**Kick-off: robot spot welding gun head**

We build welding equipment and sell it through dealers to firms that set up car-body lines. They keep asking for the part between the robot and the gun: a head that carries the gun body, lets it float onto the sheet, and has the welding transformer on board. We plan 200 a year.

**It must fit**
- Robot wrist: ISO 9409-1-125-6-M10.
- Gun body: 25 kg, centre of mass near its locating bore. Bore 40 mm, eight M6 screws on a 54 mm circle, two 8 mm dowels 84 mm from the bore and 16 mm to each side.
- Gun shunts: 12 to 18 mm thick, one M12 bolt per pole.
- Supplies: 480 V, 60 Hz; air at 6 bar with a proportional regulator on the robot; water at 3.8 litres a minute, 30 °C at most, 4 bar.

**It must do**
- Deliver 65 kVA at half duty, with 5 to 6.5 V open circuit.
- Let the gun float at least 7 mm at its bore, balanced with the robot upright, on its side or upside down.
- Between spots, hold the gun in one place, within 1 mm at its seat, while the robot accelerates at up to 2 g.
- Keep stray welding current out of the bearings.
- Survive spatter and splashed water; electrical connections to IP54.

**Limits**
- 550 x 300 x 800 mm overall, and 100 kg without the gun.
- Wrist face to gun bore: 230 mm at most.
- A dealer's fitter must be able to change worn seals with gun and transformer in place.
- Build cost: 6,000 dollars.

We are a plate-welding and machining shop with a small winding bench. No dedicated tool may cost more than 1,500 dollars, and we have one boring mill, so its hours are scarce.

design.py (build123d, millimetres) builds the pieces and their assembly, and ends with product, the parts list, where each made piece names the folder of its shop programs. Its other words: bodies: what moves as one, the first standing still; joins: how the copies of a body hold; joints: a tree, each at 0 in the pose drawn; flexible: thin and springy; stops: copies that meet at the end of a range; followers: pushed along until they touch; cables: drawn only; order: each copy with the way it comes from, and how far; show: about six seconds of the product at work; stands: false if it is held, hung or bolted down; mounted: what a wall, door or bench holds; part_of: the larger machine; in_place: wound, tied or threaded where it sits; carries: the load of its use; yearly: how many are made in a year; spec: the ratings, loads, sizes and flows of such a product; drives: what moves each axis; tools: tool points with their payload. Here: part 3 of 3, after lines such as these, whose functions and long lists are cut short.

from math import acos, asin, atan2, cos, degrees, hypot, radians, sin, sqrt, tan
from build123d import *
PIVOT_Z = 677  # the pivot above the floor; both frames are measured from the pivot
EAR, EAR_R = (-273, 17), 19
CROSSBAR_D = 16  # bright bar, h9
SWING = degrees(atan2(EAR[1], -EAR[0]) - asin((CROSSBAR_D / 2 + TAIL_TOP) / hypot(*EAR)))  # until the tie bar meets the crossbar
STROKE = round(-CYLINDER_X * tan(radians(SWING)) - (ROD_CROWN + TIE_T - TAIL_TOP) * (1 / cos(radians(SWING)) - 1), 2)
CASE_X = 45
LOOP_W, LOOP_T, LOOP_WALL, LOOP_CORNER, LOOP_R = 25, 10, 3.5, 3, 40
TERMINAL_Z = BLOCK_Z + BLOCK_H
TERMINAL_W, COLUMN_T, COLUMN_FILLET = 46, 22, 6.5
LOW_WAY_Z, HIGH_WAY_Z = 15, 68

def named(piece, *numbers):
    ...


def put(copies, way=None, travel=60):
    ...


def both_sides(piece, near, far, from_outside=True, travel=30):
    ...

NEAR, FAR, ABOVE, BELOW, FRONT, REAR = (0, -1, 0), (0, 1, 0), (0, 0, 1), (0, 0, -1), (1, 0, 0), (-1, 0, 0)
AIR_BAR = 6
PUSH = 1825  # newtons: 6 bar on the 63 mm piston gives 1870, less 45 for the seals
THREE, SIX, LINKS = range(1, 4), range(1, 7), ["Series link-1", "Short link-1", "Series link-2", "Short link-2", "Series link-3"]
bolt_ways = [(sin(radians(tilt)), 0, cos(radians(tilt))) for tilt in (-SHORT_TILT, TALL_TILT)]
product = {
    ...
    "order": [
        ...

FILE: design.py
        {"group": "winding", "steps": [
            put("@secondary"), put(named("Barrier", *SIX), FRONT, 130), *[put(f"@coil {k}", FRONT, 130) for k in SIX], put(LINKS, BELOW),
            put("Thermal switch-1", NEAR), {"put": named("Window liner", 1, 2), "in_place": "wound"},
            put("Core half-1", NEAR, 100), put("Core half-2", NEAR, 100), put("Core half-3", FAR, 100), put("Core half-4", FAR, 100),
            {"put": named("Core band", 1, 2), "in_place": "wound"}]},
        {"group": "cover", "steps": [
            put("Rear cover-1"), put("Receptacle gasket-1", BELOW), put(["Receptacle-1", *named("Power pin", 1, 2, 3), *named("Pilot pin", 1, 2)], BELOW),
            put(named("Receptacle screw", 1, 2, 3, 4), BELOW), put("Bond lug-3", ABOVE), put("Small lock washer-4", ABOVE), put("Earth screw-4", ABOVE)]},
        {"group": "front ring", "steps": [put("Support ring-1"), put(named("Front post", 1, 2, 3, 4), BELOW)]},
        # It is potted under vacuum, terminals down, from the rear end: a rubber mould shuts the front and holds the pads, and the jig's screws hold the
        # support ring and keep the threads clear
        {"group": "transformer", "steps": [
            put("Case half-1"), put("Case half-2", FAR), put("Earth ring-1", BELOW, 140), put("Cover ledge-1", BELOW),
            put(named("Rear post", 1, 2, 3, 4), ABOVE, 440), put("@winding", ABOVE, 460), put("@front ring", ABOVE, 100),
            {"put": ["Potting-1"], "in_place": "poured"},
            put(["Earth lug-1", *named("Bond lug", 1, 2)], BELOW, 120), put(named("Small lock washer", 1, 2, 3), BELOW, 120), put(named("Earth screw", 1, 2, 3), BELOW, 130),
            put("Cover gasket-1", BELOW), put("@cover", BELOW), put(named("Cover screw", *range(1, 9)), BELOW)]},
        put("@transformer", FRONT, 120),  # standing on the bench, with the frame in its fixture
        *both_sides("Leg washer", [1, 2, 3, 4], [5, 6, 7, 8]), *both_sides("Lock washer", [1, 2, 3, 4], [5, 6, 7, 8]),
        *both_sides("Leg screw", [1, 2, 3, 4], [5, 6, 7, 8], travel=70),
        put(named("Water seal", 1, 2), ABOVE, 200),
        *[{"group": name.lower(), "steps": [put(f"{name}-1"), put([f"Small plug-{2 * k + 1}", f"Large plug-{k}"], side), put(f"Small plug-{2 * k + 2}", BELOW)]}
          for k, name, side in ((1, "Short terminal", FAR), (2, "Tall terminal", NEAR))],
        put("@tall terminal", ABOVE, 180), put("@short terminal", ABOVE, 180),
        put(named("Lock washer", 9, 10, 11, 12), ABOVE, 150), put(named("Foot screw", 1, 2, 3, 4), ABOVE, 180),
        *[put(f"{piece}-{k}", way) for k, way in enumerate(bolt_ways, 1) for piece in ("Shunt washer", "Shunt lock washer", "Shunt bolt")],
    ],
    "show": [{"move": {"equalizer": STROKE}, "seconds": 1}, {"move": {"equalizer": STROKE / 2}, "seconds": 1}, {"move": {"equalizer": STROKE}, "seconds": 1},
             {"move": {"equalizer": 0}, "seconds": 1}, {"move": {"equalizer": STROKE}, "seconds": 1}, {"move": {"equalizer": 0}, "seconds": 1}],
    "carries": [{"on": ["Shelf pad-1"], "newtons": 250}],
    "stands": False, "mounted": ["Robot plate-1"], "part_of": "spot welding robot",  # by the centring ring, the wrist's dowel and six screws, in a fenced cell
    "spec": {
        "grams": 99000,
        "volts": 480, "ip": 54,
        "mates": [["Robot plate-1", "PCD 125"]],
        "work": [{"drive": "equalizer", "by": "fluid", "out": "pivot", "travel": round(SWING, 1), "newtons": 400000, "rated": PUSH}],
        "loads": [{"in": "Cylinder body-1", "bar": AIR_BAR}, {"in": "Secondary loop-1", "bar": 4}, {"in": "Secondary bar-1", "bar": 4},
                  {"on": "Crossbar-1", "newtons": PUSH, "way": [0, 0, 1], "at": [EAR[0], 0, PIVOT_Z + EAR[1] - CROSSBAR_D / 2]}],
        "flows": [{"of": "water", "bar": 4, "bore": 6, "in": [CASE_X - LOOP_R, 2 - TERMINAL_W / 2, TERMINAL_Z + HIGH_WAY_Z],
                   "out": [CASE_X + LOOP_R, TERMINAL_W / 2 - 2, TERMINAL_Z + HIGH_WAY_Z]}],
    },
}
